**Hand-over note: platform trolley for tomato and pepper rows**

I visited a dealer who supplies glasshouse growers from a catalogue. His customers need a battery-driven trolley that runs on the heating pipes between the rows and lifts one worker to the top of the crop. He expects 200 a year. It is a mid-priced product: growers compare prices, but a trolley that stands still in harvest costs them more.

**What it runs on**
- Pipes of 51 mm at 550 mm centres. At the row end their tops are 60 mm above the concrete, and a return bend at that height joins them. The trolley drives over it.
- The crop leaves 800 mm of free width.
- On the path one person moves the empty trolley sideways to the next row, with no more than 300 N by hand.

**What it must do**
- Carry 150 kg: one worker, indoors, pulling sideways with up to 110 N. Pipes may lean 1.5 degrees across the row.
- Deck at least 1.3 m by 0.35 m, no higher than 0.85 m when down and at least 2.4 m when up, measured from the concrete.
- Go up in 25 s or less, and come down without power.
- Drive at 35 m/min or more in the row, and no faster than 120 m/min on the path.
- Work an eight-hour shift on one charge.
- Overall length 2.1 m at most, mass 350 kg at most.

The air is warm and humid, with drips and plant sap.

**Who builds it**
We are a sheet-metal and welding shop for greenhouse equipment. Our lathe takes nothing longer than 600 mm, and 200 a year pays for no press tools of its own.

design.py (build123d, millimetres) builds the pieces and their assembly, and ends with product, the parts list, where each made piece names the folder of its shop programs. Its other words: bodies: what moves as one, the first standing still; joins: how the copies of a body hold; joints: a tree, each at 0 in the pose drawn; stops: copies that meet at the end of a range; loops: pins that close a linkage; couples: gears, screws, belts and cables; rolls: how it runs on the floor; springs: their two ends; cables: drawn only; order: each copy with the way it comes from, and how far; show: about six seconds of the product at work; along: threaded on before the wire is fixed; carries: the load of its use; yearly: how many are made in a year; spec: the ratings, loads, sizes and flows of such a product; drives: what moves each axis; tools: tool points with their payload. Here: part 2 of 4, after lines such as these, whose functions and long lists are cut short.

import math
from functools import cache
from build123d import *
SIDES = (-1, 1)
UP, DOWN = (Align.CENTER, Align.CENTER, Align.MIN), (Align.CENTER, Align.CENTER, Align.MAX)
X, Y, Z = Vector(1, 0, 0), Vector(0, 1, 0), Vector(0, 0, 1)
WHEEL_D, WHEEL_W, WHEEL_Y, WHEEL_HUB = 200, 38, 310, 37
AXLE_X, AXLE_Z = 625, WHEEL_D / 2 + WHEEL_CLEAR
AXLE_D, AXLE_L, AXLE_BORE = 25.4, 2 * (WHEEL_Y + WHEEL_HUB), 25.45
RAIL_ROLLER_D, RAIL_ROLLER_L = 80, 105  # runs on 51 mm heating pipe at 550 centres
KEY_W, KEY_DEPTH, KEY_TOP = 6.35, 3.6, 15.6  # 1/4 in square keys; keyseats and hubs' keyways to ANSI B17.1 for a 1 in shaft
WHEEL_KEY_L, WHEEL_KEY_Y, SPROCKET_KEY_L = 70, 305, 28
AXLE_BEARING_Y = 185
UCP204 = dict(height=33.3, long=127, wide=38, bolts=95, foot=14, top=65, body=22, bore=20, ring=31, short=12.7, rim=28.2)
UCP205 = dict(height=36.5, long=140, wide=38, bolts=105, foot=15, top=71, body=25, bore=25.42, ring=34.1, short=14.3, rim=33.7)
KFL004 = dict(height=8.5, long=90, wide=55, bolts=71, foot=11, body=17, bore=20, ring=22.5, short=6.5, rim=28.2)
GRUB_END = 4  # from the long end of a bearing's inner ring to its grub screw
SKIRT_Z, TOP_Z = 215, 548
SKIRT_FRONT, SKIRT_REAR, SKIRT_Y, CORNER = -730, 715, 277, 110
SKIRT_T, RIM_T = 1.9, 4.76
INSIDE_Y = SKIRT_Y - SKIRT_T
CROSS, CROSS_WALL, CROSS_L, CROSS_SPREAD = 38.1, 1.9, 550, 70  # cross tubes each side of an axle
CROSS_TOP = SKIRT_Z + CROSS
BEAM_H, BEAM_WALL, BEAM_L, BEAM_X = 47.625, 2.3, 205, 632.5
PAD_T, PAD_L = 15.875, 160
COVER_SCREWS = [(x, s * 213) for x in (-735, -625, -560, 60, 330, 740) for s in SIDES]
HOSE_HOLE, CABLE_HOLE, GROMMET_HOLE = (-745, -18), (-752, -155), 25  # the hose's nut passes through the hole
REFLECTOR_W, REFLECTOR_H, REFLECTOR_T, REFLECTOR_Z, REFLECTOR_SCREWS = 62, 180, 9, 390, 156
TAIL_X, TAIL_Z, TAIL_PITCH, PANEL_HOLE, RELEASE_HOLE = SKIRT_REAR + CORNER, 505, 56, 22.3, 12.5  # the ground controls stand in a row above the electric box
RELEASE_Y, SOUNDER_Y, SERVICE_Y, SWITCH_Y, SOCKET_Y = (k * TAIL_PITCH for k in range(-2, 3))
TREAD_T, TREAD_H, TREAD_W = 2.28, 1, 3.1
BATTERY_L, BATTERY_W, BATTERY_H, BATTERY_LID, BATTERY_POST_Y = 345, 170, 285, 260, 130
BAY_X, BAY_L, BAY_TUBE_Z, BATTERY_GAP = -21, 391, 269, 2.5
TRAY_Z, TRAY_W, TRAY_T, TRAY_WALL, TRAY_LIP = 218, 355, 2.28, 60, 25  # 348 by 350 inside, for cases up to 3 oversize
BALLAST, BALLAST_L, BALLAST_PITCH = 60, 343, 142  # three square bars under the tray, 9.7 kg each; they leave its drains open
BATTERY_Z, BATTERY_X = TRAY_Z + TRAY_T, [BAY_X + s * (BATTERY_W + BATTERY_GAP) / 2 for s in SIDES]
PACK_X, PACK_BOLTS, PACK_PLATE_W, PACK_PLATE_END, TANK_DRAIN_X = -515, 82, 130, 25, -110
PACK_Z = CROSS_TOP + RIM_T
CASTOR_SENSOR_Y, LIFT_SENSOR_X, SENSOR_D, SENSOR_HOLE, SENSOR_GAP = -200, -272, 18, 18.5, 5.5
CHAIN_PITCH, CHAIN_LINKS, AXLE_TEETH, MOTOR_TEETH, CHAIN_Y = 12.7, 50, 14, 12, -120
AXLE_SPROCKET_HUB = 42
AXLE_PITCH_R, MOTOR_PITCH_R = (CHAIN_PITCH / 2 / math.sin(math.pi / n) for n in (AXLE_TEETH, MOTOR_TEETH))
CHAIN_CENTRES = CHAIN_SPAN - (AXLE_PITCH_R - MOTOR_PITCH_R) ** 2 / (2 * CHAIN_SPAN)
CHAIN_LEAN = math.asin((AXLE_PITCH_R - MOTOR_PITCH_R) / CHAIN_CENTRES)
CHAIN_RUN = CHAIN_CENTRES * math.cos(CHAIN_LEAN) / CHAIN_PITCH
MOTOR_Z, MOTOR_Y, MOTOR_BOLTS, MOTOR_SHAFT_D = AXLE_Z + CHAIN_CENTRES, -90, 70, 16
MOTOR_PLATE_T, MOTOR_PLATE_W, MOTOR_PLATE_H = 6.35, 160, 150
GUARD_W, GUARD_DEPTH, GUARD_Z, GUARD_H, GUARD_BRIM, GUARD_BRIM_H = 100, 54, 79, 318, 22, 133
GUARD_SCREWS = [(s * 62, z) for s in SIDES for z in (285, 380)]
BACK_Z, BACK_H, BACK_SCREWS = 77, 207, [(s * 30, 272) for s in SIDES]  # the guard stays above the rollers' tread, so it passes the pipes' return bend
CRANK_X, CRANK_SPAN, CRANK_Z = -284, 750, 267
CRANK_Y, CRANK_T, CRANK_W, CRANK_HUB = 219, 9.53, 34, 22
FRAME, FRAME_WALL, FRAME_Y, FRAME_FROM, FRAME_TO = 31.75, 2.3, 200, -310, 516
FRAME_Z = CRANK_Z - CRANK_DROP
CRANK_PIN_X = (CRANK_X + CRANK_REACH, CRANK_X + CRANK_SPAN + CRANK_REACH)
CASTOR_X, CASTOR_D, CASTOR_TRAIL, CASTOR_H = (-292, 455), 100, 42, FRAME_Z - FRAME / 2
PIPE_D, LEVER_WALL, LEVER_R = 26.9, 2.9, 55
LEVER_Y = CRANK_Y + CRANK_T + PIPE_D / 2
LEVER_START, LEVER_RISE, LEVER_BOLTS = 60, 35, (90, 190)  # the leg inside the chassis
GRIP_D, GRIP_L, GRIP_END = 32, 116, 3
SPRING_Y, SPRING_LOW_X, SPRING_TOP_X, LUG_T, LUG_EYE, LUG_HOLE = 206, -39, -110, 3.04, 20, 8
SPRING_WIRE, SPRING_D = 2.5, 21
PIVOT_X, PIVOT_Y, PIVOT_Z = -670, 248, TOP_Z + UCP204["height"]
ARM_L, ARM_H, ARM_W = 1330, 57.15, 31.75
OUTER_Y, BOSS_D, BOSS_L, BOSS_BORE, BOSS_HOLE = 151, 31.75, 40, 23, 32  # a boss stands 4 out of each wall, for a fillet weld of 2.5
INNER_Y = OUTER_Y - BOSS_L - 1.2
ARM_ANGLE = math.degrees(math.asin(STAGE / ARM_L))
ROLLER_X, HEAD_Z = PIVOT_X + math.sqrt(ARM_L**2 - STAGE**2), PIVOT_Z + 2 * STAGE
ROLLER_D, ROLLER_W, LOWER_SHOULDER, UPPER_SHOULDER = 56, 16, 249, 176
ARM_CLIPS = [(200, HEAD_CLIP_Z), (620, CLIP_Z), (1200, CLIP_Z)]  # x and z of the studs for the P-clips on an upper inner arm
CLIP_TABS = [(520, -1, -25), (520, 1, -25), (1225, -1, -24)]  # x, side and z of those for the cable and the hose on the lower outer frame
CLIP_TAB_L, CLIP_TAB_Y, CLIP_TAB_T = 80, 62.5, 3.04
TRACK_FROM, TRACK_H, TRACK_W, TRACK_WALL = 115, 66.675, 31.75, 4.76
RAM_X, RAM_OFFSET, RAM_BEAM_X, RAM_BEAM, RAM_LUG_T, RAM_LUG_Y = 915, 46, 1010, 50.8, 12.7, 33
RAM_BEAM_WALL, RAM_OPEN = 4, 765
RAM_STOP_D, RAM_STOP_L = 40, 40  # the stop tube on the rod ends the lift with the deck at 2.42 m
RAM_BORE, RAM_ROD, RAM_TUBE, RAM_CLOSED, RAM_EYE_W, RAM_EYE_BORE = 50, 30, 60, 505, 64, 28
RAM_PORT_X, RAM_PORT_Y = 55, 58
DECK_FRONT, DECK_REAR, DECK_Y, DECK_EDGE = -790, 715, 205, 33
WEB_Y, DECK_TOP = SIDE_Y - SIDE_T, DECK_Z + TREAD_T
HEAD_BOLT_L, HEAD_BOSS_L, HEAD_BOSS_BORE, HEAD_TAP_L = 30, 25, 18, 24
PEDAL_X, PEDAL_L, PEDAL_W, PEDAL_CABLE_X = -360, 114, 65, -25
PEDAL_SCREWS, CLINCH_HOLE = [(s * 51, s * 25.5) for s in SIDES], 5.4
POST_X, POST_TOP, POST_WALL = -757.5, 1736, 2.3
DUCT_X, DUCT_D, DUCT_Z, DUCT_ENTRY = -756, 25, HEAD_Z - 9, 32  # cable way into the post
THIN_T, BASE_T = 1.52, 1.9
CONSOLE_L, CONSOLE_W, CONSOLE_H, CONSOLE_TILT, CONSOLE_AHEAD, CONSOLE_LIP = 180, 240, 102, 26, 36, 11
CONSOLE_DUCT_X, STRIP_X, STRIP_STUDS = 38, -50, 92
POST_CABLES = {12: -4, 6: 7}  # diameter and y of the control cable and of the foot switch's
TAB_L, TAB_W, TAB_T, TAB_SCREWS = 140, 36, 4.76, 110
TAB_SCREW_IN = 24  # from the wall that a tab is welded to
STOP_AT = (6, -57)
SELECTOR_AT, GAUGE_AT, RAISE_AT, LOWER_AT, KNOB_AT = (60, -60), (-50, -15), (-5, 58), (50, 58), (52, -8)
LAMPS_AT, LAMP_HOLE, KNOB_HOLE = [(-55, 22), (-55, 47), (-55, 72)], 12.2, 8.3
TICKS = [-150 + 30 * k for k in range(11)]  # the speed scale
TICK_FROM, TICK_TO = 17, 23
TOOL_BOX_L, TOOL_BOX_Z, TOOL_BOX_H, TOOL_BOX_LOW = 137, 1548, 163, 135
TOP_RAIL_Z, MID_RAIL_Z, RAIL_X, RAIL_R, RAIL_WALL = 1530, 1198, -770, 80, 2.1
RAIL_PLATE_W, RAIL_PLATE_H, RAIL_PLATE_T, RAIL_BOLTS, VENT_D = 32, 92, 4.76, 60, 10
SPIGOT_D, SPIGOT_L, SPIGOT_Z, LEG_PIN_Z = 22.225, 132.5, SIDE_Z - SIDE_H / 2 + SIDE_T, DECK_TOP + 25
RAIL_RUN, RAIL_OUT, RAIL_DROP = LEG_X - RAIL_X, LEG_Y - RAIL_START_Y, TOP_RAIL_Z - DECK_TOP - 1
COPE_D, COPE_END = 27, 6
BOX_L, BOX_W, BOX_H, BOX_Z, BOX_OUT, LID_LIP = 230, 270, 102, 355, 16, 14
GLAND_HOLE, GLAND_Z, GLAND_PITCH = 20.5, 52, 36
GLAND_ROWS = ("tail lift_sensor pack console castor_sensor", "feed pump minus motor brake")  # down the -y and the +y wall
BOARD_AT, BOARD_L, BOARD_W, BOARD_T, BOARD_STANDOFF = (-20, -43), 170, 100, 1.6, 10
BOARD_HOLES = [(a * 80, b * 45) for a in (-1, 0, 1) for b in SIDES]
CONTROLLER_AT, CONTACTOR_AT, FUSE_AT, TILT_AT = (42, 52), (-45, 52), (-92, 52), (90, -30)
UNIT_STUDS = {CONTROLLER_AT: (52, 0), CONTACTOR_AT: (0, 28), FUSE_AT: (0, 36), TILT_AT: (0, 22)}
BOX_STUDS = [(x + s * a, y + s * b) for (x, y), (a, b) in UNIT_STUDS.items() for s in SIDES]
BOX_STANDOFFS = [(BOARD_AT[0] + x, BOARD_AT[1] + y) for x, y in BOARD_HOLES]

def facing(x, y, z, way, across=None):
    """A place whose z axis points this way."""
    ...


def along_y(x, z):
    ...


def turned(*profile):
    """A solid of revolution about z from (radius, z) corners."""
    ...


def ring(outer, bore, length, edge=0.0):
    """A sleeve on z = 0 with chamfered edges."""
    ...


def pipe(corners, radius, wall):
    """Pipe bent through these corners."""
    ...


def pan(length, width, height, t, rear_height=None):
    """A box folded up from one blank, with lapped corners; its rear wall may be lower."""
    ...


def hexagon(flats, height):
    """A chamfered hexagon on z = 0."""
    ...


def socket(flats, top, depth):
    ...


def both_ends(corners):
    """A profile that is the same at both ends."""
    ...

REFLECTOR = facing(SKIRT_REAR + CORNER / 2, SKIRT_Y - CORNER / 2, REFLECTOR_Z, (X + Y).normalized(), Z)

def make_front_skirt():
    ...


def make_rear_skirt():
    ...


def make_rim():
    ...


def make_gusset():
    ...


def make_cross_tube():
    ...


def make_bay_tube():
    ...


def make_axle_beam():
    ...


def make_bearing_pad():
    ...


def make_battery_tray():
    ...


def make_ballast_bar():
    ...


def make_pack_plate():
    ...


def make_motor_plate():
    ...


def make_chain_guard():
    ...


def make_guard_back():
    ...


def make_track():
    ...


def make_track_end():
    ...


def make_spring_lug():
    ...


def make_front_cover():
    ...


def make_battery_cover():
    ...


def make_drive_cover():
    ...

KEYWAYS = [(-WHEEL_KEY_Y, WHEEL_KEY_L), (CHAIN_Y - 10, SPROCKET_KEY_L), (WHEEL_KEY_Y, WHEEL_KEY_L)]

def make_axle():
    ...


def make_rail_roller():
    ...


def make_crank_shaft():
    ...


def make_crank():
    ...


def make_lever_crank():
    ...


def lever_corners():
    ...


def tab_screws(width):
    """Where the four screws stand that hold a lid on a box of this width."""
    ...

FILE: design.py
def make_console_base():
    with BuildPart() as part:
        add(pan(CONSOLE_L + 4 * BASE_T, CONSOLE_W + 4 * BASE_T, CONSOLE_LIP, BASE_T))
        with Locations(tab_screws(CONSOLE_W)):
            Hole(2.5)
        with Locations((CONSOLE_DUCT_X, 0)):
            Hole(DUCT_D / 2)
        with Locations([(STRIP_X, s * STRIP_STUDS / 2) for s in SIDES]):
            Hole(1.5)  # for self-clinching studs
    return part.part


def tick_lines():
    at = lambda r, a: (KNOB_AT[0] - r * math.cos(math.radians(a)), KNOB_AT[1] + r * math.sin(math.radians(a)))
    return [(at(TICK_FROM, a), at(TICK_TO, a)) for a in TICKS]


def make_console():
    with BuildPart() as part:
        add(pan(CONSOLE_L, CONSOLE_W, CONSOLE_H, THIN_T), rotation=(180, 0, 0))
        for d, places in ((PANEL_HOLE, [STOP_AT, SELECTOR_AT, GAUGE_AT, RAISE_AT, LOWER_AT]), (LAMP_HOLE, LAMPS_AT), (KNOB_HOLE, [KNOB_AT])):
            with Locations(places):
                Hole(d / 2)
        with BuildSketch():
            with Locations(KNOB_AT), PolarLocations((TICK_FROM + TICK_TO) / 2, len(TICKS), 180 + TICKS[0], TICKS[-1] - TICKS[0], endpoint=True):
                Rectangle(TICK_TO - TICK_FROM, 0.4)
        extrude(amount=-0.25, mode=Mode.SUBTRACT)
    return part.part


@cache
def make_lid_tab():
    with BuildPart() as part:
        with BuildSketch():
            RectangleRounded(TAB_L, TAB_W, 3, align=(Align.CENTER, Align.MIN))
            with Locations([(s * TAB_SCREWS / 2, TAB_SCREW_IN) for s in SIDES]):
                Circle(2, mode=Mode.SUBTRACT)  # M4
        extrude(amount=TAB_T)
    return part.part


def make_tool_box():
    with BuildPart() as part:
        add(pan(TOOL_BOX_L, CONSOLE_W, TOOL_BOX_H, THIN_T, TOOL_BOX_LOW))
        with GridLocations(0, 160, 1, 2):
            Hole(4)  # drains
    return part.part


def top_rail_corners(s):
    """From the post out to the side, back along the deck, and down as a leg."""
    return [(0, 0, 0), (0, s * RAIL_OUT, 0), (RAIL_RUN, s * RAIL_OUT, 0), (RAIL_RUN, s * RAIL_OUT, -RAIL_DROP)]


MIDDLE_RAIL_CORNERS = [(0, 0, 0), (0, RAIL_OUT, 0), (RAIL_RUN - COPE_END, RAIL_OUT, 0)]


def top_rail(s):
    y = s * RAIL_OUT
    with BuildPart() as part:
        add(pipe(top_rail_corners(s), RAIL_R, RAIL_WALL))
        with Locations(facing(RAIL_RUN, y, LEG_PIN_Z - TOP_RAIL_Z, X)):
            Cylinder(3, 2 * PIPE_D, mode=Mode.SUBTRACT)
        with Locations(facing(RAIL_RUN, y, MID_RAIL_Z - TOP_RAIL_Z, -X)):
            Cylinder(VENT_D / 2, PIPE_D, align=UP, mode=Mode.SUBTRACT)  # vents the middle rail in the zinc bath
    return part.part


def make_left_rail():
    return top_rail(-1)


def make_right_rail():
    return top_rail(1)


@cache
def make_middle_rail():
    with BuildPart() as part:
        add(pipe(MIDDLE_RAIL_CORNERS, RAIL_R, RAIL_WALL))
        with Locations((RAIL_RUN, RAIL_OUT)):
            Cylinder(COPE_D / 2, 2 * PIPE_D, mode=Mode.SUBTRACT)  # coped to the leg
    return part.part


@cache
def make_rail_plate():
    with BuildPart() as part:
        with BuildSketch():
            RectangleRounded(RAIL_PLATE_W, RAIL_PLATE_H, 3)
            with GridLocations(0, RAIL_BOLTS, 1, 2):
                Circle(4.5, mode=Mode.SUBTRACT)
            Circle(VENT_D / 2 + 1, mode=Mode.SUBTRACT)  # vent
        extrude(amount=RAIL_PLATE_T)
    return part.part


# ================================================================ electric box

GLANDS = {name: facing(k * GLAND_PITCH, s * BOX_W / 2, GLAND_Z, s * Y) for s, row in zip(SIDES, GLAND_ROWS) for k, name in enumerate(row.split(), -2)}


def make_electric_box():
    with BuildPart() as part:
        add(pan(BOX_L, BOX_W, BOX_H, THIN_T))
        with Locations(*GLANDS.values()):
            Cylinder(GLAND_HOLE / 2, 6, mode=Mode.SUBTRACT)
        with Locations(BOX_STUDS):
            Hole(2)  # for self-clinching studs
        with Locations(BOX_STANDOFFS):
            Hole(1.5)
    return part.part


def make_box_lid():
    with BuildPart() as part:
        add(pan(BOX_L + 4 * THIN_T, BOX_W + 4 * THIN_T, LID_LIP, THIN_T))
        with Locations(tab_screws(BOX_W)):
            Hole(2.5)
        Hole(3)  # for the service wedge's self-clinching stud
    return part.part


def make_control_board():
    with BuildPart() as part:
        with BuildSketch():
            Rectangle(BOARD_L, BOARD_W)
            with Locations(BOARD_HOLES):
                Circle(1.6, mode=Mode.SUBTRACT)
        extrude(amount=BOARD_T)
    return part.part


# ================================================================ standard parts

HEX_HEAD = {3: (5.5, 2), 4: (7, 2.8), 5: (8, 3.5), 8: (13, 5.3), 10: (16, 6.4), 12: (18, 7.5)}
NUT_HEIGHT = {3: (2.4, 4), 4: (3.2, 5), 5: (4.7, 6.2), 8: (6.8, 9.2), 10: (8.4, 11.4), 12: (10.8, 14.4)}
BUTTON_HEAD = {3: (5.7, 1.65, 2), 4: (7.6, 2.2, 2.5), 5: (9.5, 2.75, 3), 8: (14, 4.4, 5), 10: (17.5, 5.5, 6)}


def shank(d, length):
    return turned((0, 0), (0, -length), (0.42 * d, -length), (d / 2, 0.08 * d - length), (d / 2, 0))


@cache
def make_hex_bolt(d, length):
    with BuildPart() as part:
        add(hexagon(*HEX_HEAD[d]))
        add(shank(d, length))
    return part.part


@cache
def make_button_screw(d, length):
    head, height, key = BUTTON_HEAD[d]
    with BuildPart() as part:
        with BuildSketch(Plane.XZ):
            with BuildLine():
                Polyline((0.35 * d, height), (0, height), (0, 0), (head / 2, 0), (head / 2, 0.15 * height))
                RadiusArc((head / 2, 0.15 * height), (0.35 * d, height), -0.55 * head)
            make_face()
        revolve(axis=Axis.Z)
        add(shank(d, length))
        add(socket(key, height, 0.6 * height), mode=Mode.SUBTRACT)
    return part.part


@cache
def make_set_screw(length, d=6):
    with BuildPart() as part:
        add(shank(d, length))
        add(socket(d / 2, 0, 2), mode=Mode.SUBTRACT)
    return part.part


@cache
def make_lock_nut(d):
    flats, (body, height) = HEX_HEAD[d][0], NUT_HEIGHT[d]
    with BuildPart() as part:
        add(hexagon(flats, body))
        with Locations((0, 0, body)):
            Cone(0.47 * flats, 0.4 * flats, height - body, align=UP)
        Hole(d / 2)
    return part.part


@cache
def make_thin_nut(d, flats, height):
    with BuildPart() as part:
        add(hexagon(flats, height))
        Hole(d / 2)
    return part.part


def make_wing_nut():
    with BuildPart() as part:
        Cone(6, 4.8, 7.8, align=UP)
        with BuildSketch(Plane.XZ):
            Polygon((4, 2.8), (5.5, 2.8), (11.5, 7.2), (15, 13.8), (10.2, 15.6), (4, 7.8), align=None)
            mirror(about=Plane.YZ)
        extrude(amount=1.2, both=True)
        Hole(3)
    return part.part


@cache
def make_washer(bore, outer, t):
    return ring(outer, bore, t)


@cache
def make_bush(bore, outer, length):
    return ring(outer + 0.04, bore, length, 0.3)  # wrapped bushes are sold oversize for an H7 bore


@cache
def make_circlip(groove, t, width, lug):
    r, gap = groove / 2, 0.19 * groove
    with BuildPart() as part:
        with BuildSketch():
            with Locations((0, 0.2 * width)):
                Circle(r + 0.8 * width)
            Rectangle(gap + 2 * lug, r + lug, align=(Align.CENTER, Align.MAX))
            Circle(r + lug, mode=Mode.INTERSECT)
            Circle(r, mode=Mode.SUBTRACT)
            Rectangle(gap, r + 2 * lug, align=(Align.CENTER, Align.MAX), mode=Mode.SUBTRACT)
        extrude(amount=t)
    return part.part


@cache
def make_key(length):
    with BuildPart() as part:
        with BuildSketch():
            SlotOverall(length - 0.1, KEY_W)
        extrude(amount=KEY_W)
    return part.part


@cache
def make_head_bolt():
    with BuildPart() as part:
        add(turned((0, -18), (5, -18), (6, -17), (6, 0), (7.98, 0), (7.98, HEAD_BOLT_L), (12, HEAD_BOLT_L), (12, HEAD_BOLT_L + 10), (11, HEAD_BOLT_L + 11), (0, HEAD_BOLT_L + 11)))
        add(socket(8, HEAD_BOLT_L + 11, 6.5), mode=Mode.SUBTRACT)
    return part.part


@cache
def make_rivet():
    grip = DECK_Y - WEB_Y
    return turned((1.2, 1.6), (2.6, 1.3), (4, 0.6), (4, 0), (2, 0), (2, -grip), (2.9, -grip - 0.8), (2.9, -grip - 1.8), (2.1, -grip - 4), (1.2, -grip - 4))


@cache
def make_spring_pin():
    with BuildPart() as part:
        add(ring(6.04, 3.6, 26, 0.4))
        Box(0.7, 4, 26, align=(Align.CENTER, Align.MIN, Align.MIN), mode=Mode.SUBTRACT)
    return part.part


@cache
def make_tie_rod():
    return shank(8, 275)


@cache
def make_standoff():
    flats = 5.5
    with BuildPart() as part:
        Cylinder(0.59 * flats, BOARD_STANDOFF, align=UP)
        chamfer(part.edges().filter_by(GeomType.CIRCLE), 0.08 * flats)
        with BuildSketch():
            RegularPolygon(flats / 2, 6, major_radius=False, rotation=30)
        extrude(amount=BOARD_STANDOFF, mode=Mode.INTERSECT)
        Hole(1.5)
    return part.part


STUD_FLANGE_T = 1


@cache
def make_weld_stud(d, flange_d, length):
    return turned((0, 0), (flange_d / 2, 0), (flange_d / 2, STUD_FLANGE_T), (d / 2, STUD_FLANGE_T), (d / 2, length - 0.5), (d / 2 - 0.5, length), (0, length))


@cache
def make_clinch_stud(d, length):
    """Its head is pressed flush into the far face of the sheet, at z = 0."""
    return turned((0, 0), (d / 2, 0), (d / 2, length - 0.12 * d), (0.38 * d, length), (0, length))


@cache
def make_clinch_nut():
    return turned((2, -0.9), (CLINCH_HOLE / 2, -0.9), (CLINCH_HOLE / 2, 0), (3.95, 0), (3.95, 2), (2, 2))


CLIP_OFFSET, CLIP_LIFT, CLIP_LEGS = 13.5, 8.3, 1.8


@cache
def make_p_clip():
    """Its screw is at the origin; the hose or cable runs along x."""
    with BuildPart() as part:
        with BuildSketch(Plane.YZ):
            with Locations((CLIP_OFFSET, CLIP_LIFT)):
                Circle(CLIP_LIFT)
            with Locations((-6, 0)):
                Rectangle(CLIP_OFFSET + 6, CLIP_LEGS, align=(Align.MIN, Align.MIN))
            with Locations((CLIP_OFFSET, CLIP_LIFT)):
                Circle(6.1, mode=Mode.SUBTRACT)
        extrude(amount=6, both=True)
        Hole(2.65)
    return part.part


@cache
def make_grommet():
    r = GROMMET_HOLE / 2
    with BuildPart() as part:
        with Locations((0, 0, -1), (0, 0, TREAD_T + 1)):
            Cylinder(r + 3, 2)
        fillet(part.edges(), 0.8)
        Cylinder(r, TREAD_T, align=UP)
        Hole(r - 3)
    return part.part


@cache
def make_cable_bush(hole, panel, collar):
    """Four barbed fingers snap behind the panel."""
    r, back = hole / 2, -panel - 0.2
    with BuildPart() as part:
        add(turned((r - 1.3, collar), (r + 1, collar), (r + 1, 0), (r - 0.1, 0), (r - 0.1, back), (r + 0.4, back), (r - 0.5, back - 3), (r - 1.3, back - 3)))
        with PolarLocations(0, 2, 45, 180):
            Box(2 * hole, 4, 2 * panel + 10, align=DOWN, mode=Mode.SUBTRACT)
    return part.part


def make_relief_bush():
    """A bush whose collar holds a rubber insert that grips both cables."""
    with BuildPart() as part:
        add(make_cable_bush(DUCT_D, BASE_T, 10))
        with BuildSketch(Plane.XY.offset(2)):
            Circle(DUCT_D / 2)
            for d, y in POST_CABLES.items():
                with Locations((0, y)):
                    Circle(d / 2 + 0.05, mode=Mode.SUBTRACT)
        extrude(amount=8)
    return part.part


@cache
def make_gland():
    with BuildPart() as part:
        add(hexagon(25, 6.5))
        add(turned((0, -9), (10, -9), (10, 6.5), (12, 7.5), (12, 21), (9, 27), (0, 27)))
        Hole(6.5)
    return part.part


# ================================================================ bought units

def pillow_block(size):
    """The shaft lies along y through the origin; the outer ring and its seals are drawn with the housing."""
    h, hub = size["height"], size["top"] - size["height"]
    with BuildPart() as part:
        with BuildSketch(Plane.XY.offset(-h)):
            RectangleRounded(size["long"], size["wide"], 11)
            with GridLocations(size["bolts"], 0, 2, 1):
                SlotOverall(18, 13, mode=Mode.SUBTRACT)
        extrude(amount=size["foot"])
        with BuildSketch(Plane.XZ):
            Circle(hub)
            Polygon((-1.12 * hub, 1 - h), (1.12 * hub, 1 - h), (0.98 * hub, -5), (-0.98 * hub, -5), align=None)
        extrude(amount=size["body"] / 2, both=True)
        with Locations(Rot(0, 40, 0)):  # grease nipple
            Cylinder(3.5, hub + 3, align=UP)
            Cylinder(2.2, hub + 7, align=UP)
        with Locations(along_y(0, 0)):
            Hole(size["rim"] / 2 + 0.05)
        with Locations([facing(0, s * size["body"] / 2, 0, Y) for s in SIDES]):
            Cylinder(0.7 * hub, 10, mode=Mode.SUBTRACT)
    return part.part


def inner_ring(size):
    with BuildPart() as part:
        with Locations((0, 0, -size["short"])):
            add(ring(size["rim"], size["bore"], size["ring"], 0.5))
        with Locations(facing(0, 0, size["ring"] - size["short"] - GRUB_END, X)):
            Cylinder(3, size["rim"], align=UP, mode=Mode.SUBTRACT)
    return part.part


@cache
def make_axle_bearing():
    return pillow_block(UCP205)


@cache
def make_axle_bearing_ring():
    return inner_ring(UCP205)


@cache
def make_pivot_bearing():
    return pillow_block(UCP204)


@cache
def make_pivot_bearing_ring():
    return inner_ring(UCP204)


@cache
def make_crank_bearing():
    size = KFL004
    with BuildPart() as part:
        with BuildSketch(Plane.XY.offset(-size["height"])):
            Circle(size["wide"] / 2)
            SlotOverall(size["long"], size["long"] - size["bolts"])
            with GridLocations(size["bolts"], 0, 2, 1):
                Circle(5, mode=Mode.SUBTRACT)
        extrude(amount=size["foot"])
        Cylinder(24, size["body"])
        Hole(size["rim"] / 2 + 0.05)
    return part.part


@cache
def make_crank_bearing_ring():
    return inner_ring(KFL004)


@cache
def make_wheel_disc():
    """Two pressed discs riveted together, on a keyed hub."""
    r, w = AXLE_BORE / 2, WHEEL_W
    with BuildPart() as part:
        with BuildSketch(Plane.XZ):
            with BuildLine():
                Polyline((24, w - 3), (22, WHEEL_HUB), (r, WHEEL_HUB), (r, 0), (22, 0), (48, 12), (63, 14), (68, 11), (71, 4), (76, 4), (76, 6), (73, 9),
                         (73, w - 8), (76, w - 4), (76, w - 2), (71, w - 2), (68, w - 10), (63, w - 13), (48, w - 13))
                RadiusArc((48, w - 13), (24, w - 3), -45)
            make_face()
        revolve(axis=Axis.Z)
        with Locations((0, 0, w - 13)):
            with PolarLocations(56, 4, 20):
                Cone(6, 4, 3, align=UP)
            with PolarLocations(57, 2, 65):
                Hole(2.5)
        Box(KEY_TOP, KEY_W + 0.05, WHEEL_HUB, align=(Align.MIN, Align.CENTER, Align.MIN), mode=Mode.SUBTRACT)
    return part.part


@cache
def make_tyre():
    r, w = WHEEL_D / 2, WHEEL_W
    with BuildPart() as part:
        with BuildSketch(Plane.XZ) as section:
            Polygon((76, 4), (82, 0), (r, 0), (r, w), (82, w), (76, w - 2), (76, w - 4), (73, w - 8), (73, 9), (76, 6), align=None)
            fillet(section.vertices().group_by(Axis.X)[-1], 10)
        revolve(axis=Axis.Z)
    return part.part


@cache
def make_castor_head():
    return turned((0, 48), (5, 48), (6, 47), (6, 0), (25, 0), (26, -9), (35, -12), (36, -18), (6, -18), (6, -29.4), (9, -29.4), (9, -31.4), (0, -31.4))


@cache
def make_castor_seal():
    return turned((30, -18), (37, -18), (38, -21), (37, -24), (30, -24))


@cache
def make_castor_fork():
    axle = (CASTOR_TRAIL, CASTOR_D / 2 - CASTOR_H)
    with BuildPart() as part:
        with BuildSketch(Plane.XY.offset(-26)):  # one pressing, wrapped round the back of the head
            for r, half, mode in ((34, 21, Mode.ADD), (31, 18, Mode.SUBTRACT)):
                Circle(r, mode=mode)
                Polygon((0.5 * r, -0.85 * r), (33, -half), (60, -half), (60, half), (33, half), (0.5 * r, 0.85 * r), align=None, mode=mode)
        extrude(amount=-80)
        with BuildSketch(Plane.XZ):
            Polygon((-36, -26), (-36, -34), (axle[0] - 10, axle[1] - 11), (axle[0] + 15, axle[1]), (49, -33), (43, -26), align=None)
            with Locations(axle):
                Circle(15.5)
        extrude(amount=40, both=True, mode=Mode.INTERSECT)
        add(turned((6.1, -18.2), (29.5, -18.2), (29.5, -24.2), (35, -24.2), (35, -29.2), (6.1, -29.2)))
        with Locations(along_y(*axle)):
            Cylinder(4, 50)
        with Locations([facing(axle[0], s * 21, axle[1], s * Y) for s in SIDES]):
            add(hexagon(13, 5))
    return part.part


@cache
def make_castor_wheel():
    return turned(*both_ends([(36, 11), (38, 14), (34, 14), (31, 8), (20, 8), (11, 17.8), (4.1, 17.8)]))


@cache
def make_castor_tyre():
    with BuildPart() as part:
        with BuildSketch(Plane.XZ) as section:
            Polygon((38, -14), (CASTOR_D / 2, -15), (CASTOR_D / 2, 15), (38, 14), (36, 11), (36, -11), align=None)
            fillet(section.vertices().group_by(Axis.X)[-1], 6)
        revolve(axis=Axis.Z)
    return part.part


def make_grip():
    with BuildPart() as part:
        Cylinder(GRIP_D / 2, GRIP_L, align=UP)
        fillet(part.edges().filter_by(GeomType.CIRCLE), 2)
        with Locations((0, 0, GRIP_L)):
            Hole((PIPE_D - 0.5) / 2, GRIP_L - GRIP_END)
    return part.part


SPRING_LOW, SPRING_TOP = Vector(SPRING_LOW_X, SPRING_Y, FRAME_Z + FRAME / 2 + LUG_EYE), Vector(SPRING_TOP_X, SPRING_Y, TOP_Z - RIM_T - LUG_EYE)


def make_return_spring():
    length, loop, wire = (SPRING_TOP - SPRING_LOW).length, (SPRING_D - SPRING_WIRE) / 2, SPRING_WIRE / 2
    inset = LUG_HOLE / 2 - wire - 0.2 + loop
    with BuildPart() as part:
        with Locations((0, 0, inset + 6)):
            add(ring(SPRING_D, SPRING_D - 2 * SPRING_WIRE, length - 2 * inset - 12))
        for z, way in ((inset, -1), (length - inset, 1)):
            with BuildSketch(Plane.XY.offset(z)):
                with Locations((0, loop - 0.1)):
                    Circle(wire)
            revolve(axis=Axis((0, 0, z), way * X), revolution_arc=170)
            with Locations(facing(0, loop - 0.1, z, -way * Z)):
                Cylinder(wire, 7, align=UP)
    return part.part


def make_reflector():
    with BuildPart() as part:
        with BuildSketch():
            RectangleRounded(REFLECTOR_H, REFLECTOR_W, 8)
        extrude(amount=REFLECTOR_T)
        chamfer(part.faces().sort_by(Axis.Z)[-1].edges(), 3)
        with Locations([(s * REFLECTOR_SCREWS / 2, 0, REFLECTOR_T) for s in SIDES]):
            CounterBoreHole(2.25, 4.5, 3)
    return part.part


def sprocket(teeth, bore, hub, key, key_top, phase):
    """The teeth are centred on z = 0; the keyway and its set screw lie along x."""
    r = CHAIN_PITCH / 2 / math.sin(math.pi / teeth)
    with BuildPart() as part:
        add(turned((bore / 2, -3.6), (r - 3, -3.6), (r + 2.6, -2), (r + 2.6, 2), (r - 3, 3.6), (hub / 2, 3.6), (hub / 2, 24.4), (bore / 2, 24.4)))
        with BuildSketch():
            with PolarLocations(r, teeth, phase):
                Circle(4.4)
                Polygon((-2, -3.9), (4, -6.6), (4, 6.6), (-2, 3.9), align=None)
        extrude(amount=3.6, both=True, mode=Mode.SUBTRACT)
        Box(key_top, key, 60, align=(Align.MIN, Align.CENTER, Align.CENTER), mode=Mode.SUBTRACT)
        with Locations(facing(0, 0, 15, X)):
            Cylinder(3, hub, align=UP, mode=Mode.SUBTRACT)
    return part.part


def make_axle_sprocket():
    return sprocket(AXLE_TEETH, AXLE_BORE, AXLE_SPROCKET_HUB, KEY_W + 0.05, KEY_TOP, 90 - math.degrees(CHAIN_LEAN))


def make_motor_sprocket():
    return sprocket(MOTOR_TEETH, MOTOR_SHAFT_D + 0.02, 34, 5.05, 10.3, 90 - math.degrees(CHAIN_LEAN) + CHAIN_RUN % 1 * 360 / MOTOR_TEETH)

def chain_pins():
    a, pins = CHAIN_LEAN, []
    wrap = MOTOR_TEETH * (0.5 - a / math.pi)
    for k in range(CHAIN_LINKS):
        if k < CHAIN_RUN:
            pins.append(Vector(math.sin(a), math.cos(a)) * AXLE_PITCH_R + Vector(math.cos(a), -math.sin(a)) * k * CHAIN_PITCH)
        elif k < CHAIN_RUN + wrap:
            pins.append(Vector(CHAIN_CENTRES, 0) + Vector(0, MOTOR_PITCH_R).rotate(Axis.Z, -math.degrees(a) - (k - CHAIN_RUN) * 360 / MOTOR_TEETH))
        elif k < 2 * CHAIN_RUN + wrap:
            pins.append(Vector(CHAIN_CENTRES, 0) + Vector(math.sin(a), -math.cos(a)) * MOTOR_PITCH_R - Vector(math.cos(a), math.sin(a)) * (k - CHAIN_RUN - wrap) * CHAIN_PITCH)
        else:
            pins.append(Vector(0, -AXLE_PITCH_R).rotate(Axis.Z, math.degrees(a) - (k - 2 * CHAIN_RUN - wrap) * 360 / AXLE_TEETH))
    return pins


def make_chain():
    pins = chain_pins()
    with BuildPart() as part:
        with BuildSketch([Plane.XY.offset(z) for z in (3.9, -7.2)]):
            with Locations(pins):
                Circle(5.9)
            with Locations([Location((p + q) / 2, (0, 0, math.degrees(math.atan2(q.Y - p.Y, q.X - p.X)))) for p, q in zip(pins, pins[1:] + pins[:1])]):
                Rectangle(CHAIN_PITCH, 9.4)
        extrude(amount=3.3)
        with Locations(pins):
            Cylinder(4.25, 7.8)
    return part.part


MOTOR_TERMINAL, BRAKE_TERMINAL = (62, 25, 150), (0, 43.5, 265)


def make_gearmotor():
    """Reducer, motor and brake along z from the mounting face; x is up."""
    with BuildPart() as part:
        with BuildSketch():
            RectangleRounded(92, 92, 12)
        extrude(amount=70)
        add(turned((0, -6), (20, -6), (20, 0), (40, 0), (40, 70), (52, 70), (52, 82), (49, 82), (49, 228), (52, 228), (52, 245), (43.5, 245), (43.5, 282), (40, 285), (0, 285)))
        with Locations((60, 0, MOTOR_TERMINAL[2])):
            Box(28, 2 * MOTOR_TERMINAL[1], 56)
        with Locations(facing(-40, 0, 252, -X)):  # the brake's hand release, reached from under the skirt
            add(turned((0, 0), (4, 0), (4, 60), (8, 62), (8, 88), (6, 90), (0, 90)))
        with GridLocations(MOTOR_BOLTS, MOTOR_BOLTS, 2, 2):
            Cylinder(4, 16, align=UP, mode=Mode.SUBTRACT)
        Cylinder(MOTOR_SHAFT_D / 2 + 0.05, 80, mode=Mode.SUBTRACT)
    return part.part


def make_gearmotor_shaft():
    with BuildPart() as part:
        add(turned((0, -55), (7, -55), (MOTOR_SHAFT_D / 2, -54), (MOTOR_SHAFT_D / 2, 39.8), (0, 39.8)))
        with BuildSketch(Plane.YZ):
            with Locations((0, -40)):
                SlotOverall(25, 5, rotation=90)  # its key
        extrude(amount=10)
    return part.part


@cache
def make_battery():
    with BuildPart() as part:
        Box(BATTERY_W, BATTERY_L, BATTERY_LID, align=UP)
        fillet(part.edges(), 5)
        with Locations((0, 0, BATTERY_LID)):
            with GridLocations(0, 2 * BATTERY_POST_Y, 1, 2):
                Cylinder(9, BATTERY_H - BATTERY_LID, align=UP)  # posts
            with Locations([(50, s * y) for s in SIDES for y in (35, 85, 135)]):
                Cylinder(13, 8, align=UP)  # cell caps
    return part.part


FUSE_BLOCK_L = 80


def make_terminal_fuse():
    """Clamps on a battery post, with one fuse to each end."""
    with BuildPart() as part:
        Box(32, FUSE_BLOCK_L, 20)
        fillet(part.edges().filter_by(Axis.Z), 6)
        Hole(9)
    return part.part


PACK_PORT, PACK_RELAY, PACK_MINUS, PACK_COIL, PACK_VALVE, PACK_RELEASE = (0, -82, 105), (125, 12, 175), (212, 28, 66), (60, 0, 165), (0, 10, 185), (0, -42, 175)


def make_power_pack():
    """Motor, start relay, and the block with pump, check valve, relief valve, flow control and lowering valve."""
    with BuildPart() as part:
        Box(36, 130, 132, align=UP)
        with Locations(facing(18, 0, 66, X)):
            add(turned((0, -46), (50, -46), (50, 0), (58, 0), (58, 14), (62, 14), (62, 176), (56, 182), (0, 182)))
        with Locations([facing(200, s * PACK_MINUS[1], PACK_MINUS[2], X) for s in SIDES]):
            Cylinder(4, PACK_MINUS[0] - 200, align=UP)
        with Locations((95, 0, 124)):
            Box(80, 50, PACK_COIL[2] - 124, align=UP)  # start relay
        with Locations([(PACK_RELAY[0], s * PACK_RELAY[1], PACK_RELAY[2]) for s in SIDES]):
            Cylinder(4, 12, align=DOWN)
        with Locations(facing(0, -65, PACK_PORT[2], -Y)):
            add(hexagon(22, -65 - PACK_PORT[1]))  # G3/8 port
        with Locations(facing(0, -65, 72, -Y)):
            add(hexagon(17, 22))  # relief valve
        with Locations((0, PACK_RELEASE[1], 132)):  # emergency lowering valve, opened by its cable against a spring
            add(hexagon(22, 12))
            Cylinder(7, PACK_RELEASE[2] - 132, align=UP)
        with Locations((0, PACK_VALVE[1], 132)):
            Cylinder(17, PACK_VALVE[2] - 132, align=UP)  # solenoid
        with GridLocations(0, PACK_BOLTS, 1, 2):
            Cylinder(5, 17, align=UP, mode=Mode.SUBTRACT)
    return part.part


def make_oil_tank():
    with BuildPart() as part:
        with Locations((-108, 0, 4)):
            Box(140, 180, 165, align=UP)
        fillet(part.edges(), 20)
        with BuildSketch(Plane.YZ.offset(-112)):
            with Locations((0, 86.5)):
                RectangleRounded(190, 171, 22)  # seam
        extrude(amount=6)
        with Locations(facing(-18, 0, 66, -X)):
            Cylinder(60, 24, align=UP)
            Cylinder(50, 10, align=UP, mode=Mode.SUBTRACT)
        with Locations((-65, 40, 150)):
            add(turned((0, 0), (15, 0), (15, 24), (20, 24), (20, 41), (0, 41)))  # G3/4 filler with breather and dipstick
        with Locations(facing(TANK_DRAIN_X, 0, 4, -Z)):
            add(hexagon(19, 12))  # drain plug
    return part.part


def ram_eye():
    with BuildPart() as part:
        with Locations(along_y(0, 0)):
            Cylinder(21, RAM_EYE_W)
    return part.part


def make_ram_barrel():
    r = RAM_TUBE / 2
    with BuildPart() as part:
        with Locations(Rot(0, 90, 0)):
            add(turned((0, 15), (16, 15), (r, 29), (r, 462), (r - 2, 464), (RAM_ROD / 2 + 0.05, 464), (RAM_ROD / 2 + 0.05, 391), (RAM_BORE / 2, 391), (RAM_BORE / 2, 51), (0, 51)))
        add(ram_eye())
        with Locations(facing(RAM_PORT_X, 26, 0, Y)):
            Cylinder(11, RAM_PORT_Y - 18, align=UP)  # port with its burst valve
        with Locations(facing(380, 26, 0, Y)):
            Cylinder(11, 18, align=UP)  # the rod side's port, with a breather
        with Locations(facing(RAM_PORT_X, RAM_PORT_Y, 0, X)):
            Cylinder(7.5, 30, align=UP)  # G1/4 elbow
        with Locations(along_y(0, 0)):
            Hole(RAM_EYE_BORE / 2)
    return part.part


def make_ram_rod():
    with BuildPart() as part:
        with Locations(Rot(0, 90, 0)):
            add(turned((0, 51), (RAM_BORE / 2 - 0.05, 51), (RAM_BORE / 2 - 0.05, 91), (RAM_STOP_D / 2, 91), (RAM_STOP_D / 2, 91 + RAM_STOP_L), (RAM_ROD / 2, 91 + RAM_STOP_L), (RAM_ROD / 2, RAM_CLOSED), (0, RAM_CLOSED)))
        with Locations((RAM_CLOSED, 0)):
            add(ram_eye())
        with Locations(along_y(RAM_CLOSED, 0)):
            Hole(RAM_EYE_BORE / 2)
    return part.part


SENSOR_L = 65


@cache
def make_sensor():
    return turned((0, 0), (SENSOR_D / 2, 0), (SENSOR_D / 2, -SENSOR_L + 4), (5, -SENSOR_L), (0, -SENSOR_L))


def make_main_switch():
    """Its neck passes through the wall from behind, at z = 0."""
    with BuildPart() as part:
        add(turned((0, -45), (23, -45), (23, 0), (11, 0), (11, 18), (0, 18)))
        with Locations((0, 0, 18)):
            Box(20, 7, 22, align=UP)  # key
        with Locations([(s * 12, 0, -45) for s in SIDES]):
            Cylinder(4, 14, align=DOWN)
    return part.part


def make_charging_socket():
    with BuildPart() as part:
        add(turned((0, -40), (17, -40), (17, 0), (11, 0), (11, 16), (8, 16), (8, 2), (0, 2)))
        with Locations([(s * 8, 0, -40) for s in SIDES]):
            Cylinder(2, 8, align=DOWN)
    return part.part


RELEASE_BACK, RELEASE_PULL = 45, 10


def make_release_sleeve():
    """The end of the pull cable's conduit; its collar lies on the wall, at z = 0."""
    return turned((0, -RELEASE_BACK), (4.5, -RELEASE_BACK), (4.5, -18), (6, -16), (6, 0), (9, 0), (9, 5), (3.05, 5), (3.05, -30), (0, -30))


def make_release_knob():
    with BuildPart() as part:
        add(turned((0, -28), (3, -28), (3, 5), (7, 5), (7, 20), (19, 26), (19, 36), (0, 36)))
        fillet(part.edges().group_by(Axis.Z)[-1], 5)
    return part.part


def box_unit(at, length, width, height, studs):
    """A cased unit on a foot with two holes, with terminals on top."""
    a, b = UNIT_STUDS[at]
    with BuildPart() as part:
        Box(max(length, 2 * a + 12), max(width, 2 * b + 12), 3, align=UP)
        Box(length, width, height, align=UP)
        fillet(part.edges().filter_by(Axis.Z), 3)
        with Locations([(x, y, height) for x, y in studs]):
            Cylinder(3, STUD_H, align=UP)
        with Locations((a, b), (-a, -b)):
            Hole(2.25)
    return part.part


STUD_H, CONTROLLER_H, CONTACTOR_H, FUSE_H, TILT_H = 8, 26, 34, 20, 16
CONTROLLER_STUDS = dict(plus=(-22, -8), minus=(-36, 18), motor=(-6, 18), brake=(30, 18), signal=(10, -18))
CONTACTOR_STUDS = dict(feed=(-13, 12), load=(13, 0), coil=(0, -14))
FUSE_STUDS = dict(feed=(0, 18), load=(0, -18))


def make_motor_controller():
    return box_unit(CONTROLLER_AT, 90, 60, CONTROLLER_H, CONTROLLER_STUDS.values())


def make_contactor():
    return box_unit(CONTACTOR_AT, 46, 42, CONTACTOR_H, CONTACTOR_STUDS.values())


def make_main_fuse():
    return box_unit(FUSE_AT, 22, 58, FUSE_H, FUSE_STUDS.values())


def make_tilt_switch():
    return box_unit(TILT_AT, 26, 30, TILT_H, [(0, 0)])


BLOCK_DEPTH, GAUGE_DEPTH = 46, 40


def operator(*head):
    """A 22 mm panel operator: the threaded barrel, and the corners of what stands on the panel."""
    return turned((0, -14), (11, -14), (11, 0), (14.75, 0), *head)


def make_stop_button():
    return operator((14.75, 10), (13.5, 11), (9.15, 11), (9.15, 5), (0, 5))


def make_stop_head():
    with BuildPart() as part:
        add(turned((0, 10), (9, 10), (9, 20), (20, 20), (20, 39), (0, 39)))
        fillet(part.edges().group_by(Axis.Z)[-1], 9)
    return part.part


@cache
def make_push_button():
    return operator((14.75, 3), (13.5, 4), (11.5, 4), (11.25, 2.5), (11, 4), (0, 4))


def make_selector():
    with BuildPart() as part:
        add(operator((14.75, 8), (13.5, 9), (0, 9)))
        with BuildSketch(Plane.XY.offset(9)):
            SlotOverall(26, 7)
        extrude(amount=14)
    return part.part


def make_service_switch():
    with BuildPart() as part:
        add(operator((14.75, 10), (13.5, 11), (9, 11), (9, 14), (0, 14)))
        with BuildSketch(Plane.XZ):  # key
            with Locations((0, 26)):
                RectangleRounded(20, 20, 6)
                Rectangle(7, 13, align=(Align.CENTER, Align.MAX))
        extrude(amount=1.2, both=True)
    return part.part


def make_sounder():
    with BuildPart() as part:
        add(turned((0, -GAUGE_DEPTH), (11, -GAUGE_DEPTH), (11, 0), (14.75, 0), (14.75, 10), (13.5, 11), (0, 11)))
        with Locations((0, 0, 11)), PolarLocations(6, 6):
            Hole(1.5, 3)
    return part.part


def make_battery_gauge():
    return turned((0, -GAUGE_DEPTH), (11, -GAUGE_DEPTH), (11, 0), (14.75, 0), (14.75, 9), (12, 11), (0, 11))


@cache
def make_contact_block():
    """Fixing ring and two contact blocks, behind the panel at z = 0."""
    with BuildPart() as part:
        Cylinder(14.5, 14, align=DOWN)
        with Locations((0, 0, -14)):
            Box(22, 36, BLOCK_DEPTH - 14, align=DOWN)
        Cylinder(11, 13, align=DOWN, mode=Mode.SUBTRACT)
    return part.part


@cache
def make_lamp():
    return turned((0, -24), (6, -24), (6, 0), (7, 0), (7, 2), (4, 2), (3, 3.2), (0, 3.6))


def make_potentiometer():
    return turned((0, -10), (12, -10), (12, 0), (4, 0), (4, 8), (3, 8), (3, 21), (0, 21))


KNOB_LIFT, KNOB_SCREW_Z = 4.4, 10


def make_knob():
    with BuildPart() as part:
        add(turned((7.5, 0), (14, 0), (14, 2), (10.5, 3), (10, 16), (9, 17), (0, 17), (0, 15), (3.02, 15), (3.02, 5), (7.5, 5)))
        with Locations((-6, 0, 17)):
            Box(7, 1, 1, mode=Mode.SUBTRACT)  # pointer
        with Locations(facing(0, 0, KNOB_SCREW_Z, X)):
            Cylinder(1.5, 12, align=UP, mode=Mode.SUBTRACT)
    return part.part


STRIP_H = 13


def make_terminal_strip():
    with BuildPart() as part:
        Box(16.5, STRIP_STUDS + 10, 3, align=UP)
        with GridLocations(0, 6.4, 1, 12):
            Box(16.5, 5.4, STRIP_H, align=UP)
        with GridLocations(0, STRIP_STUDS, 1, 2):
            Hole(1.7)
    return part.part


PEDAL_HINGE = (-12, 18)


def make_foot_switch():
    with BuildPart() as part:
        with BuildSketch():
            RectangleRounded(PEDAL_L, PEDAL_W, 6)
        extrude(amount=3)
        with Locations((-31, 0)):
            Box(28, PEDAL_W - 4, 24, align=UP)
        fillet(part.edges().group_by(Axis.Z)[-1], 5)
        with Locations((-2, 0)):
            Box(36, PEDAL_W - 8, 20, align=UP)
        with Locations(along_y(*PEDAL_HINGE)):
            Cylinder(2, PEDAL_W)
        with Locations(PEDAL_SCREWS):
            Hole(2.25)
    return part.part


def make_pedal():
    with BuildPart() as part:
        with Locations((15, 0, 9)):
            Box(62, PEDAL_W, 19, align=UP)
        fillet(part.edges().group_by(Axis.Z)[-1], 5)
        with Locations((13, 0, 9)):
            Box(62, PEDAL_W - 7.6, 16, align=UP, mode=Mode.SUBTRACT)
        with Locations(along_y(*PEDAL_HINGE)):
            Hole(2.1)
    return part.part


# ================================================================ places

RISE = Rot(0, -ARM_ANGLE, 0)
LOWER_OUTER = Pos(PIVOT_X, 0, PIVOT_Z) * RISE
LOWER_INNER = Pos(ROLLER_X, 0, PIVOT_Z) * Rot(0, 0, 180) * RISE
UPPER_INNER = Pos(PIVOT_X, 0, HEAD_Z) * Rot(180, 0, 0) * RISE
UPPER_OUTER = Pos(ROLLER_X, 0, HEAD_Z) * Rot(0, 180, 0) * RISE
OUTER_FRAMES, INNER_FRAMES = (LOWER_OUTER, UPPER_OUTER), (LOWER_INNER, UPPER_INNER)


def point(place, x=0.0, y=0.0, z=0.0):
    return (place * Pos(x, y, z)).position


def beside(place, x, y, z, way, across=None):
    """A place at (x, z) on a scissor frame, at this y of the product."""
    p = point(place, x, 0, z)
    return facing(p.X, y, p.Z, way, across or point(place, 1) - point(place))


def sideways(place, s):
    """The frame's own y that lies on this side of the product."""
    return s * round(point(place, 0, 1).Y)


SCISSOR_FRAMES = [(LOWER_OUTER, OUTER_Y), (UPPER_OUTER, OUTER_Y), (LOWER_INNER, INNER_Y), (UPPER_INNER, INNER_Y)]
ARMS = [frame * Pos(0, sideways(frame, s) * y) for frame, y in SCISSOR_FRAMES for s in SIDES]
PIN_X = (ARM_L / 2, ARM_L)
PINS = [beside(frame, x, s * (OUTER_Y + BOSS_L / 2), 0, -s * Y) for frame in OUTER_FRAMES for s in SIDES for x in PIN_X]
ROLLERS = [facing(ROLLER_X, s * y, z, s * Y) for y, z in ((LOWER_SHOULDER, PIVOT_Z), (UPPER_SHOULDER, HEAD_Z)) for s in SIDES]
RAM_FOOT, RAM_HEAD = (point(frame, RAM_X, 0, -RAM_OFFSET) for frame in INNER_FRAMES)
RAM_WAY, RAM_L = (RAM_HEAD - RAM_FOOT).normalized(), (RAM_HEAD - RAM_FOOT).length
RAM = Plane(RAM_FOOT, x_dir=RAM_WAY, z_dir=RAM_WAY.cross(Y)).location
RAM_STROKE = round(RAM_OPEN - RAM_L, 1)  # closed, the stack lies on its rest pads; open, the stop tube meets the barrel's head and the rollers are short of the track ends
CLIP_Y = INNER_Y - ARM_W / 2
CLIP_STUDS = [*(LOWER_OUTER * facing(x, s * CLIP_TAB_Y, z + CLIP_TAB_T, Z, s * X) for x, s, z in CLIP_TABS),
              *(UPPER_INNER * facing(x, CLIP_Y, z, -Y, -X) for x, z in ARM_CLIPS)]

AXLES = (-AXLE_X, AXLE_X)
AXLE_ENDS = [facing(x, 0, AXLE_Z, s * Y, Z) for x in AXLES for s in SIDES]
AXLE_BOLTS = [facing(x + b * UCP205["bolts"] / 2, s * AXLE_BEARING_Y, AXLE_Z + UCP205["height"] - UCP205["foot"], -Z) for x in AXLES for s in SIDES for b in SIDES]
AXLE_RINGS = [facing(x, s * AXLE_BEARING_Y, AXLE_Z, s * Y, -Z) for x in AXLES for s in SIDES]
PIVOT_RINGS = [facing(PIVOT_X, s * PIVOT_Y, PIVOT_Z, s * Y, Z) for s in SIDES]
PIVOT_BOLTS = [(PIVOT_X + b * UCP204["bolts"] / 2, s * PIVOT_Y) for s in SIDES for b in SIDES]
CRANK_SHAFTS = (CRANK_X, CRANK_X + CRANK_SPAN)
CRANK_RINGS = [facing(x, s * (INSIDE_Y - KFL004["height"]), CRANK_Z, -s * Y, -Z) for x in CRANK_SHAFTS for s in SIDES]
CRANK_BOLTS = [facing(x, s * SKIRT_Y, CRANK_Z + b * KFL004["bolts"] / 2, s * Y) for x in CRANK_SHAFTS for s in SIDES for b in SIDES]
CRANK_PINS = [facing(x, s * (CRANK_Y + CRANK_T + 0.1), FRAME_Z, -s * Y) for x in CRANK_PIN_X for s in SIDES]
CASTORS = [Pos(x, s * FRAME_Y, CASTOR_H) * Rot(0, 0, 180) for x in CASTOR_X for s in SIDES]
CASTOR_AXLES = [place * along_y(CASTOR_TRAIL, CASTOR_D / 2 - CASTOR_H) for place in CASTORS]
LEVER = Pos(CRANK_X, LEVER_Y, CRANK_Z)
LEVER_HOLES = [point(LEVER, *lever_corners()[0].normalized() * r) for r in LEVER_BOLTS]
HANDLE = (lever_corners()[3] - lever_corners()[2]).normalized()
MOTOR = facing(AXLE_X, MOTOR_Y, MOTOR_Z, Y, Z)
MOTOR_FACE_Y = MOTOR_Y - MOTOR_PLATE_T
MOTOR_SCREWS = [facing(AXLE_X + a * MOTOR_BOLTS / 2, MOTOR_FACE_Y, MOTOR_Z + b * MOTOR_BOLTS / 2, -Y) for a in SIDES for b in SIDES]
SPROCKETS = [facing(AXLE_X, CHAIN_Y, z, -Y, Z) for z in (AXLE_Z, MOTOR_Z)]
PACK = Pos(PACK_X, 0, PACK_Z)
BAY_TUBES = (BAY_X - BAY_L / 2, BAY_X + BAY_L / 2)
CLAMP_Z, LUG_Z = BATTERY_Z + BATTERY_LID, BATTERY_Z + BATTERY_H - 10
MINUS, PLUS = (Vector(x, BATTERY_POST_Y, LUG_Z) for x in BATTERY_X)
LIFT_SENSOR = Pos(LIFT_SENSOR_X, -OUTER_Y, point(LOWER_OUTER, LIFT_SENSOR_X - PIVOT_X, 0, -ARM_H / 2).Z - SENSOR_GAP)
CASTOR_SENSOR = facing(BAY_TUBES[1], CASTOR_SENSOR_Y, BAY_TUBE_Z - CROSS / 2 - 5, -Z)
MAIN_SWITCH, CHARGING_SOCKET = (facing(TAIL_X - SKIRT_T, y, TAIL_Z, X) for y in (SWITCH_Y, SOCKET_Y))
SERVICE_SWITCH, SOUNDER, RELEASE = (facing(TAIL_X, y, TAIL_Z, X) for y in (SERVICE_Y, SOUNDER_Y, RELEASE_Y))
BEHIND_TAIL = Pos(0, 0, -SKIRT_T)
BOX = facing(TAIL_X + BOX_OUT - BOX_H, 0, BOX_Z, X, -Z)
LID = BOX * Pos(0, 0, BOX_H + THIN_T)
BOX_FLOOR = BOX * Pos(0, 0, THIN_T)
BOARD = BOX_FLOOR * Pos(*BOARD_AT, BOARD_STANDOFF)
CONSOLE_BASE = Pos(POST_X, 0, POST_TOP) * Rot(0, CONSOLE_TILT, 0) * Pos(-CONSOLE_AHEAD, 0)
CONSOLE_FLOOR = CONSOLE_BASE * Pos(0, 0, BASE_T)
PANEL = CONSOLE_FLOOR * Pos(0, 0, CONSOLE_H)
PANEL_BACK = PANEL * Pos(0, 0, -THIN_T)
FOOT_SWITCH = Pos(PEDAL_X, 0, DECK_TOP)
TOOL_BOX = Pos(POST_X + (ARM_H + TOOL_BOX_L) / 2, 0, TOOL_BOX_Z)
FLIP, CROSSWISE = Rot(180, 0, 0), Rot(0, 0, 90)


def grub(ring_place, size, shaft):
    return ring_place * facing(shaft / 2 + 5, 0, size["ring"] - size["short"] - GRUB_END, X)


def tabs(floor, width):
    return [floor * Rot(0, 0, turn) * Pos(0, THIN_T - width / 2) for turn in (0, 180)]


if __name__ == "__main__":
    assembly = Compound(children=[
        Pos(0, 0, TOP_Z - RIM_T) * make_rim(),  # Rim-1
        Pos(0, 0, SKIRT_Z) * make_front_skirt(),  # Front skirt-1
        Pos(0, 0, SKIRT_Z) * make_rear_skirt(),  # Rear skirt-1
        *[facing(x + s * RIM_T / 2, s * INSIDE_Y, TOP_Z - RIM_T, -s * X, -Z) * make_gusset() for x in (PIVOT_X, ROLLER_X) for s in SIDES],  # Gusset
        *[Pos(x + s * CROSS_SPREAD, 0, SKIRT_Z + CROSS / 2) * CROSSWISE * make_cross_tube() for x in AXLES for s in SIDES],  # Cross tube
        *[Pos(x, 0, BAY_TUBE_Z) * CROSSWISE * make_bay_tube() for x in BAY_TUBES],  # Bay tube
        *[Pos(e * BEAM_X, s * AXLE_BEARING_Y, SKIRT_Z - BEAM_H / 2) * make_axle_beam() for e in SIDES for s in SIDES],  # Axle beam
        *[Pos(x, s * AXLE_BEARING_Y, SKIRT_Z - BEAM_H - PAD_T / 2) * make_bearing_pad() for x in AXLES for s in SIDES],  # Bearing pad
        Pos(BAY_X, 0, TRAY_Z) * make_battery_tray(),  # Battery tray-1
        *[Pos(BAY_X, k * BALLAST_PITCH, TRAY_Z) * make_ballast_bar() for k in (-1, 0, 1)],  # Ballast bar
        Pos(PACK_X, 0, CROSS_TOP) * make_pack_plate(),  # Pack plate-1
        facing(AXLE_X, MOTOR_Y, CROSS_TOP, -Y) * make_motor_plate(),  # Motor plate-1
        *[facing(TRACK_FROM, s * SKIRT_Y, TOP_Z + TRACK_H / 2, -s * Y) * make_track() for s in SIDES],  # Track
        *[facing(TRACK_FROM, s * (SKIRT_Y - TRACK_W / 2), TOP_Z + TRACK_H / 2, -X) * make_track_end() for s in SIDES],  # Track end
        facing(SPRING_TOP_X, SPRING_Y, TOP_Z - RIM_T, Y) * make_spring_lug(),  # Spring lug-1
        Pos(0, 0, TOP_Z) * make_front_cover(),  # Front cover-1
        Pos(0, 0, TOP_Z) * make_battery_cover(),  # Battery cover-1
        Pos(0, 0, TOP_Z) * make_drive_cover(),  # Drive cover-1
        *[Pos(x, y, TOP_Z + TREAD_T) * make_button_screw(4, 8) for x, y in COVER_SCREWS],  # Cover screw
        *[Pos(x, y, TOP_Z) * make_grommet() for x, y in (HOSE_HOLE, CABLE_HOLE)],  # Grommet
        REFLECTOR * make_reflector(),  # Reflector-1
        *[REFLECTOR * Pos(s * REFLECTOR_SCREWS / 2, 0, REFLECTOR_T - 3) * make_button_screw(4, 16) for s in SIDES],  # Reflector screw
        *[REFLECTOR * Pos(s * REFLECTOR_SCREWS / 2, 0, -SKIRT_T) * FLIP * make_lock_nut(4) for s in SIDES],  # Reflector nut

        *[Pos(x, 0, AXLE_Z) * CROSSWISE * make_axle() for x in AXLES],  # Axle
        *[Pos(x, s * AXLE_BEARING_Y, AXLE_Z) * FLIP * make_axle_bearing() for x in AXLES for s in SIDES],  # Axle bearing
        *[place * make_axle_bearing_ring() for place in AXLE_RINGS],  # Axle bearing ring
        *[grub(place, UCP205, AXLE_D) * make_set_screw(5) for place in AXLE_RINGS],  # Grub screw
        *[place * make_washer(10.5, 20, 2) for place in AXLE_BOLTS],  # Washer M10
        *[place * Pos(0, 0, 2) * make_hex_bolt(10, 30) for place in AXLE_BOLTS],  # Axle bearing bolt
        *[Pos(x, s * WHEEL_KEY_Y, AXLE_Z + AXLE_D / 2 - KEY_DEPTH) * CROSSWISE * make_key(WHEEL_KEY_L) for x in AXLES for s in SIDES],  # Wheel key
        *[end * Pos(0, 0, WHEEL_Y - RAIL_ROLLER_L) * make_rail_roller() for end in AXLE_ENDS],  # Rail roller
        *[end * Pos(0, 0, WHEEL_Y) * make_wheel_disc() for end in AXLE_ENDS],  # Wheel disc
        *[end * Pos(0, 0, WHEEL_Y) * make_tyre() for end in AXLE_ENDS],  # Tyre
        *[end * Pos(0, 0, WHEEL_Y + WHEEL_HUB) * make_washer(11, 34, 3) for end in AXLE_ENDS],  # Wheel washer
        *[end * Pos(0, 0, WHEEL_Y + WHEEL_HUB + 3) * make_washer(10.7, 16.6, 2) for end in AXLE_ENDS],  # Lock washer
        *[end * Pos(0, 0, WHEEL_Y + WHEEL_HUB + 5) * make_hex_bolt(10, 25) for end in AXLE_ENDS],  # Wheel bolt

        Pos(AXLE_X, KEYWAYS[1][0], AXLE_Z + AXLE_D / 2 - KEY_DEPTH) * CROSSWISE * make_key(SPROCKET_KEY_L),  # Sprocket key-1
        SPROCKETS[0] * make_axle_sprocket(),  # Axle sprocket-1
        SPROCKETS[0] * facing(AXLE_D / 2 - KEY_DEPTH + KEY_W + 6, 0, 15, X) * make_set_screw(6),  # Axle sprocket screw-1
        SPROCKETS[1] * make_motor_sprocket(),  # Motor sprocket-1
        SPROCKETS[1] * facing(16, 0, 15, X) * make_set_screw(6),  # Motor sprocket screw-1
        SPROCKETS[0] * make_chain(),  # Chain-1
        MOTOR * make_gearmotor(),  # Gearmotor-1
        MOTOR * make_gearmotor_shaft(),  # Gearmotor shaft-1
        *[place * make_washer(8.4, 16, 1.6) for place in MOTOR_SCREWS],  # Washer M8
        *[place * Pos(0, 0, 1.6) * make_hex_bolt(8, 20) for place in MOTOR_SCREWS],  # Motor bolt
        facing(AXLE_X, MOTOR_FACE_Y - GUARD_DEPTH, GUARD_Z, Y, -X) * make_chain_guard(),  # Chain guard-1
        *[facing(AXLE_X + x, MOTOR_FACE_Y - THIN_T, z, -Y) * make_button_screw(5, 8) for x, z in GUARD_SCREWS],  # Guard screw
        facing(AXLE_X, MOTOR_Y + THIN_T, BACK_Z, -Y) * make_guard_back(),  # Guard back-1
        *[facing(AXLE_X + x, MOTOR_Y + THIN_T, z, Y) * make_button_screw(5, 8) for x, z in BACK_SCREWS],  # Guard screw

        *[along_y(x, CRANK_Z) * make_crank_shaft() for x in CRANK_SHAFTS],  # Crank shaft
        *[facing(x, y, CRANK_Z, -Y) * make_crank() for x, y in ((CRANK_X, -CRANK_Y), (CRANK_SHAFTS[1], -CRANK_Y), (CRANK_SHAFTS[1], CRANK_Y + CRANK_T))],  # Crank
        facing(CRANK_X, CRANK_Y + CRANK_T, CRANK_Z, -Y) * make_lever_crank(),  # Lever crank-1
        *[place * make_crank_bearing() for place in CRANK_RINGS],  # Crank bearing
        *[place * make_crank_bearing_ring() for place in CRANK_RINGS],  # Crank bearing ring
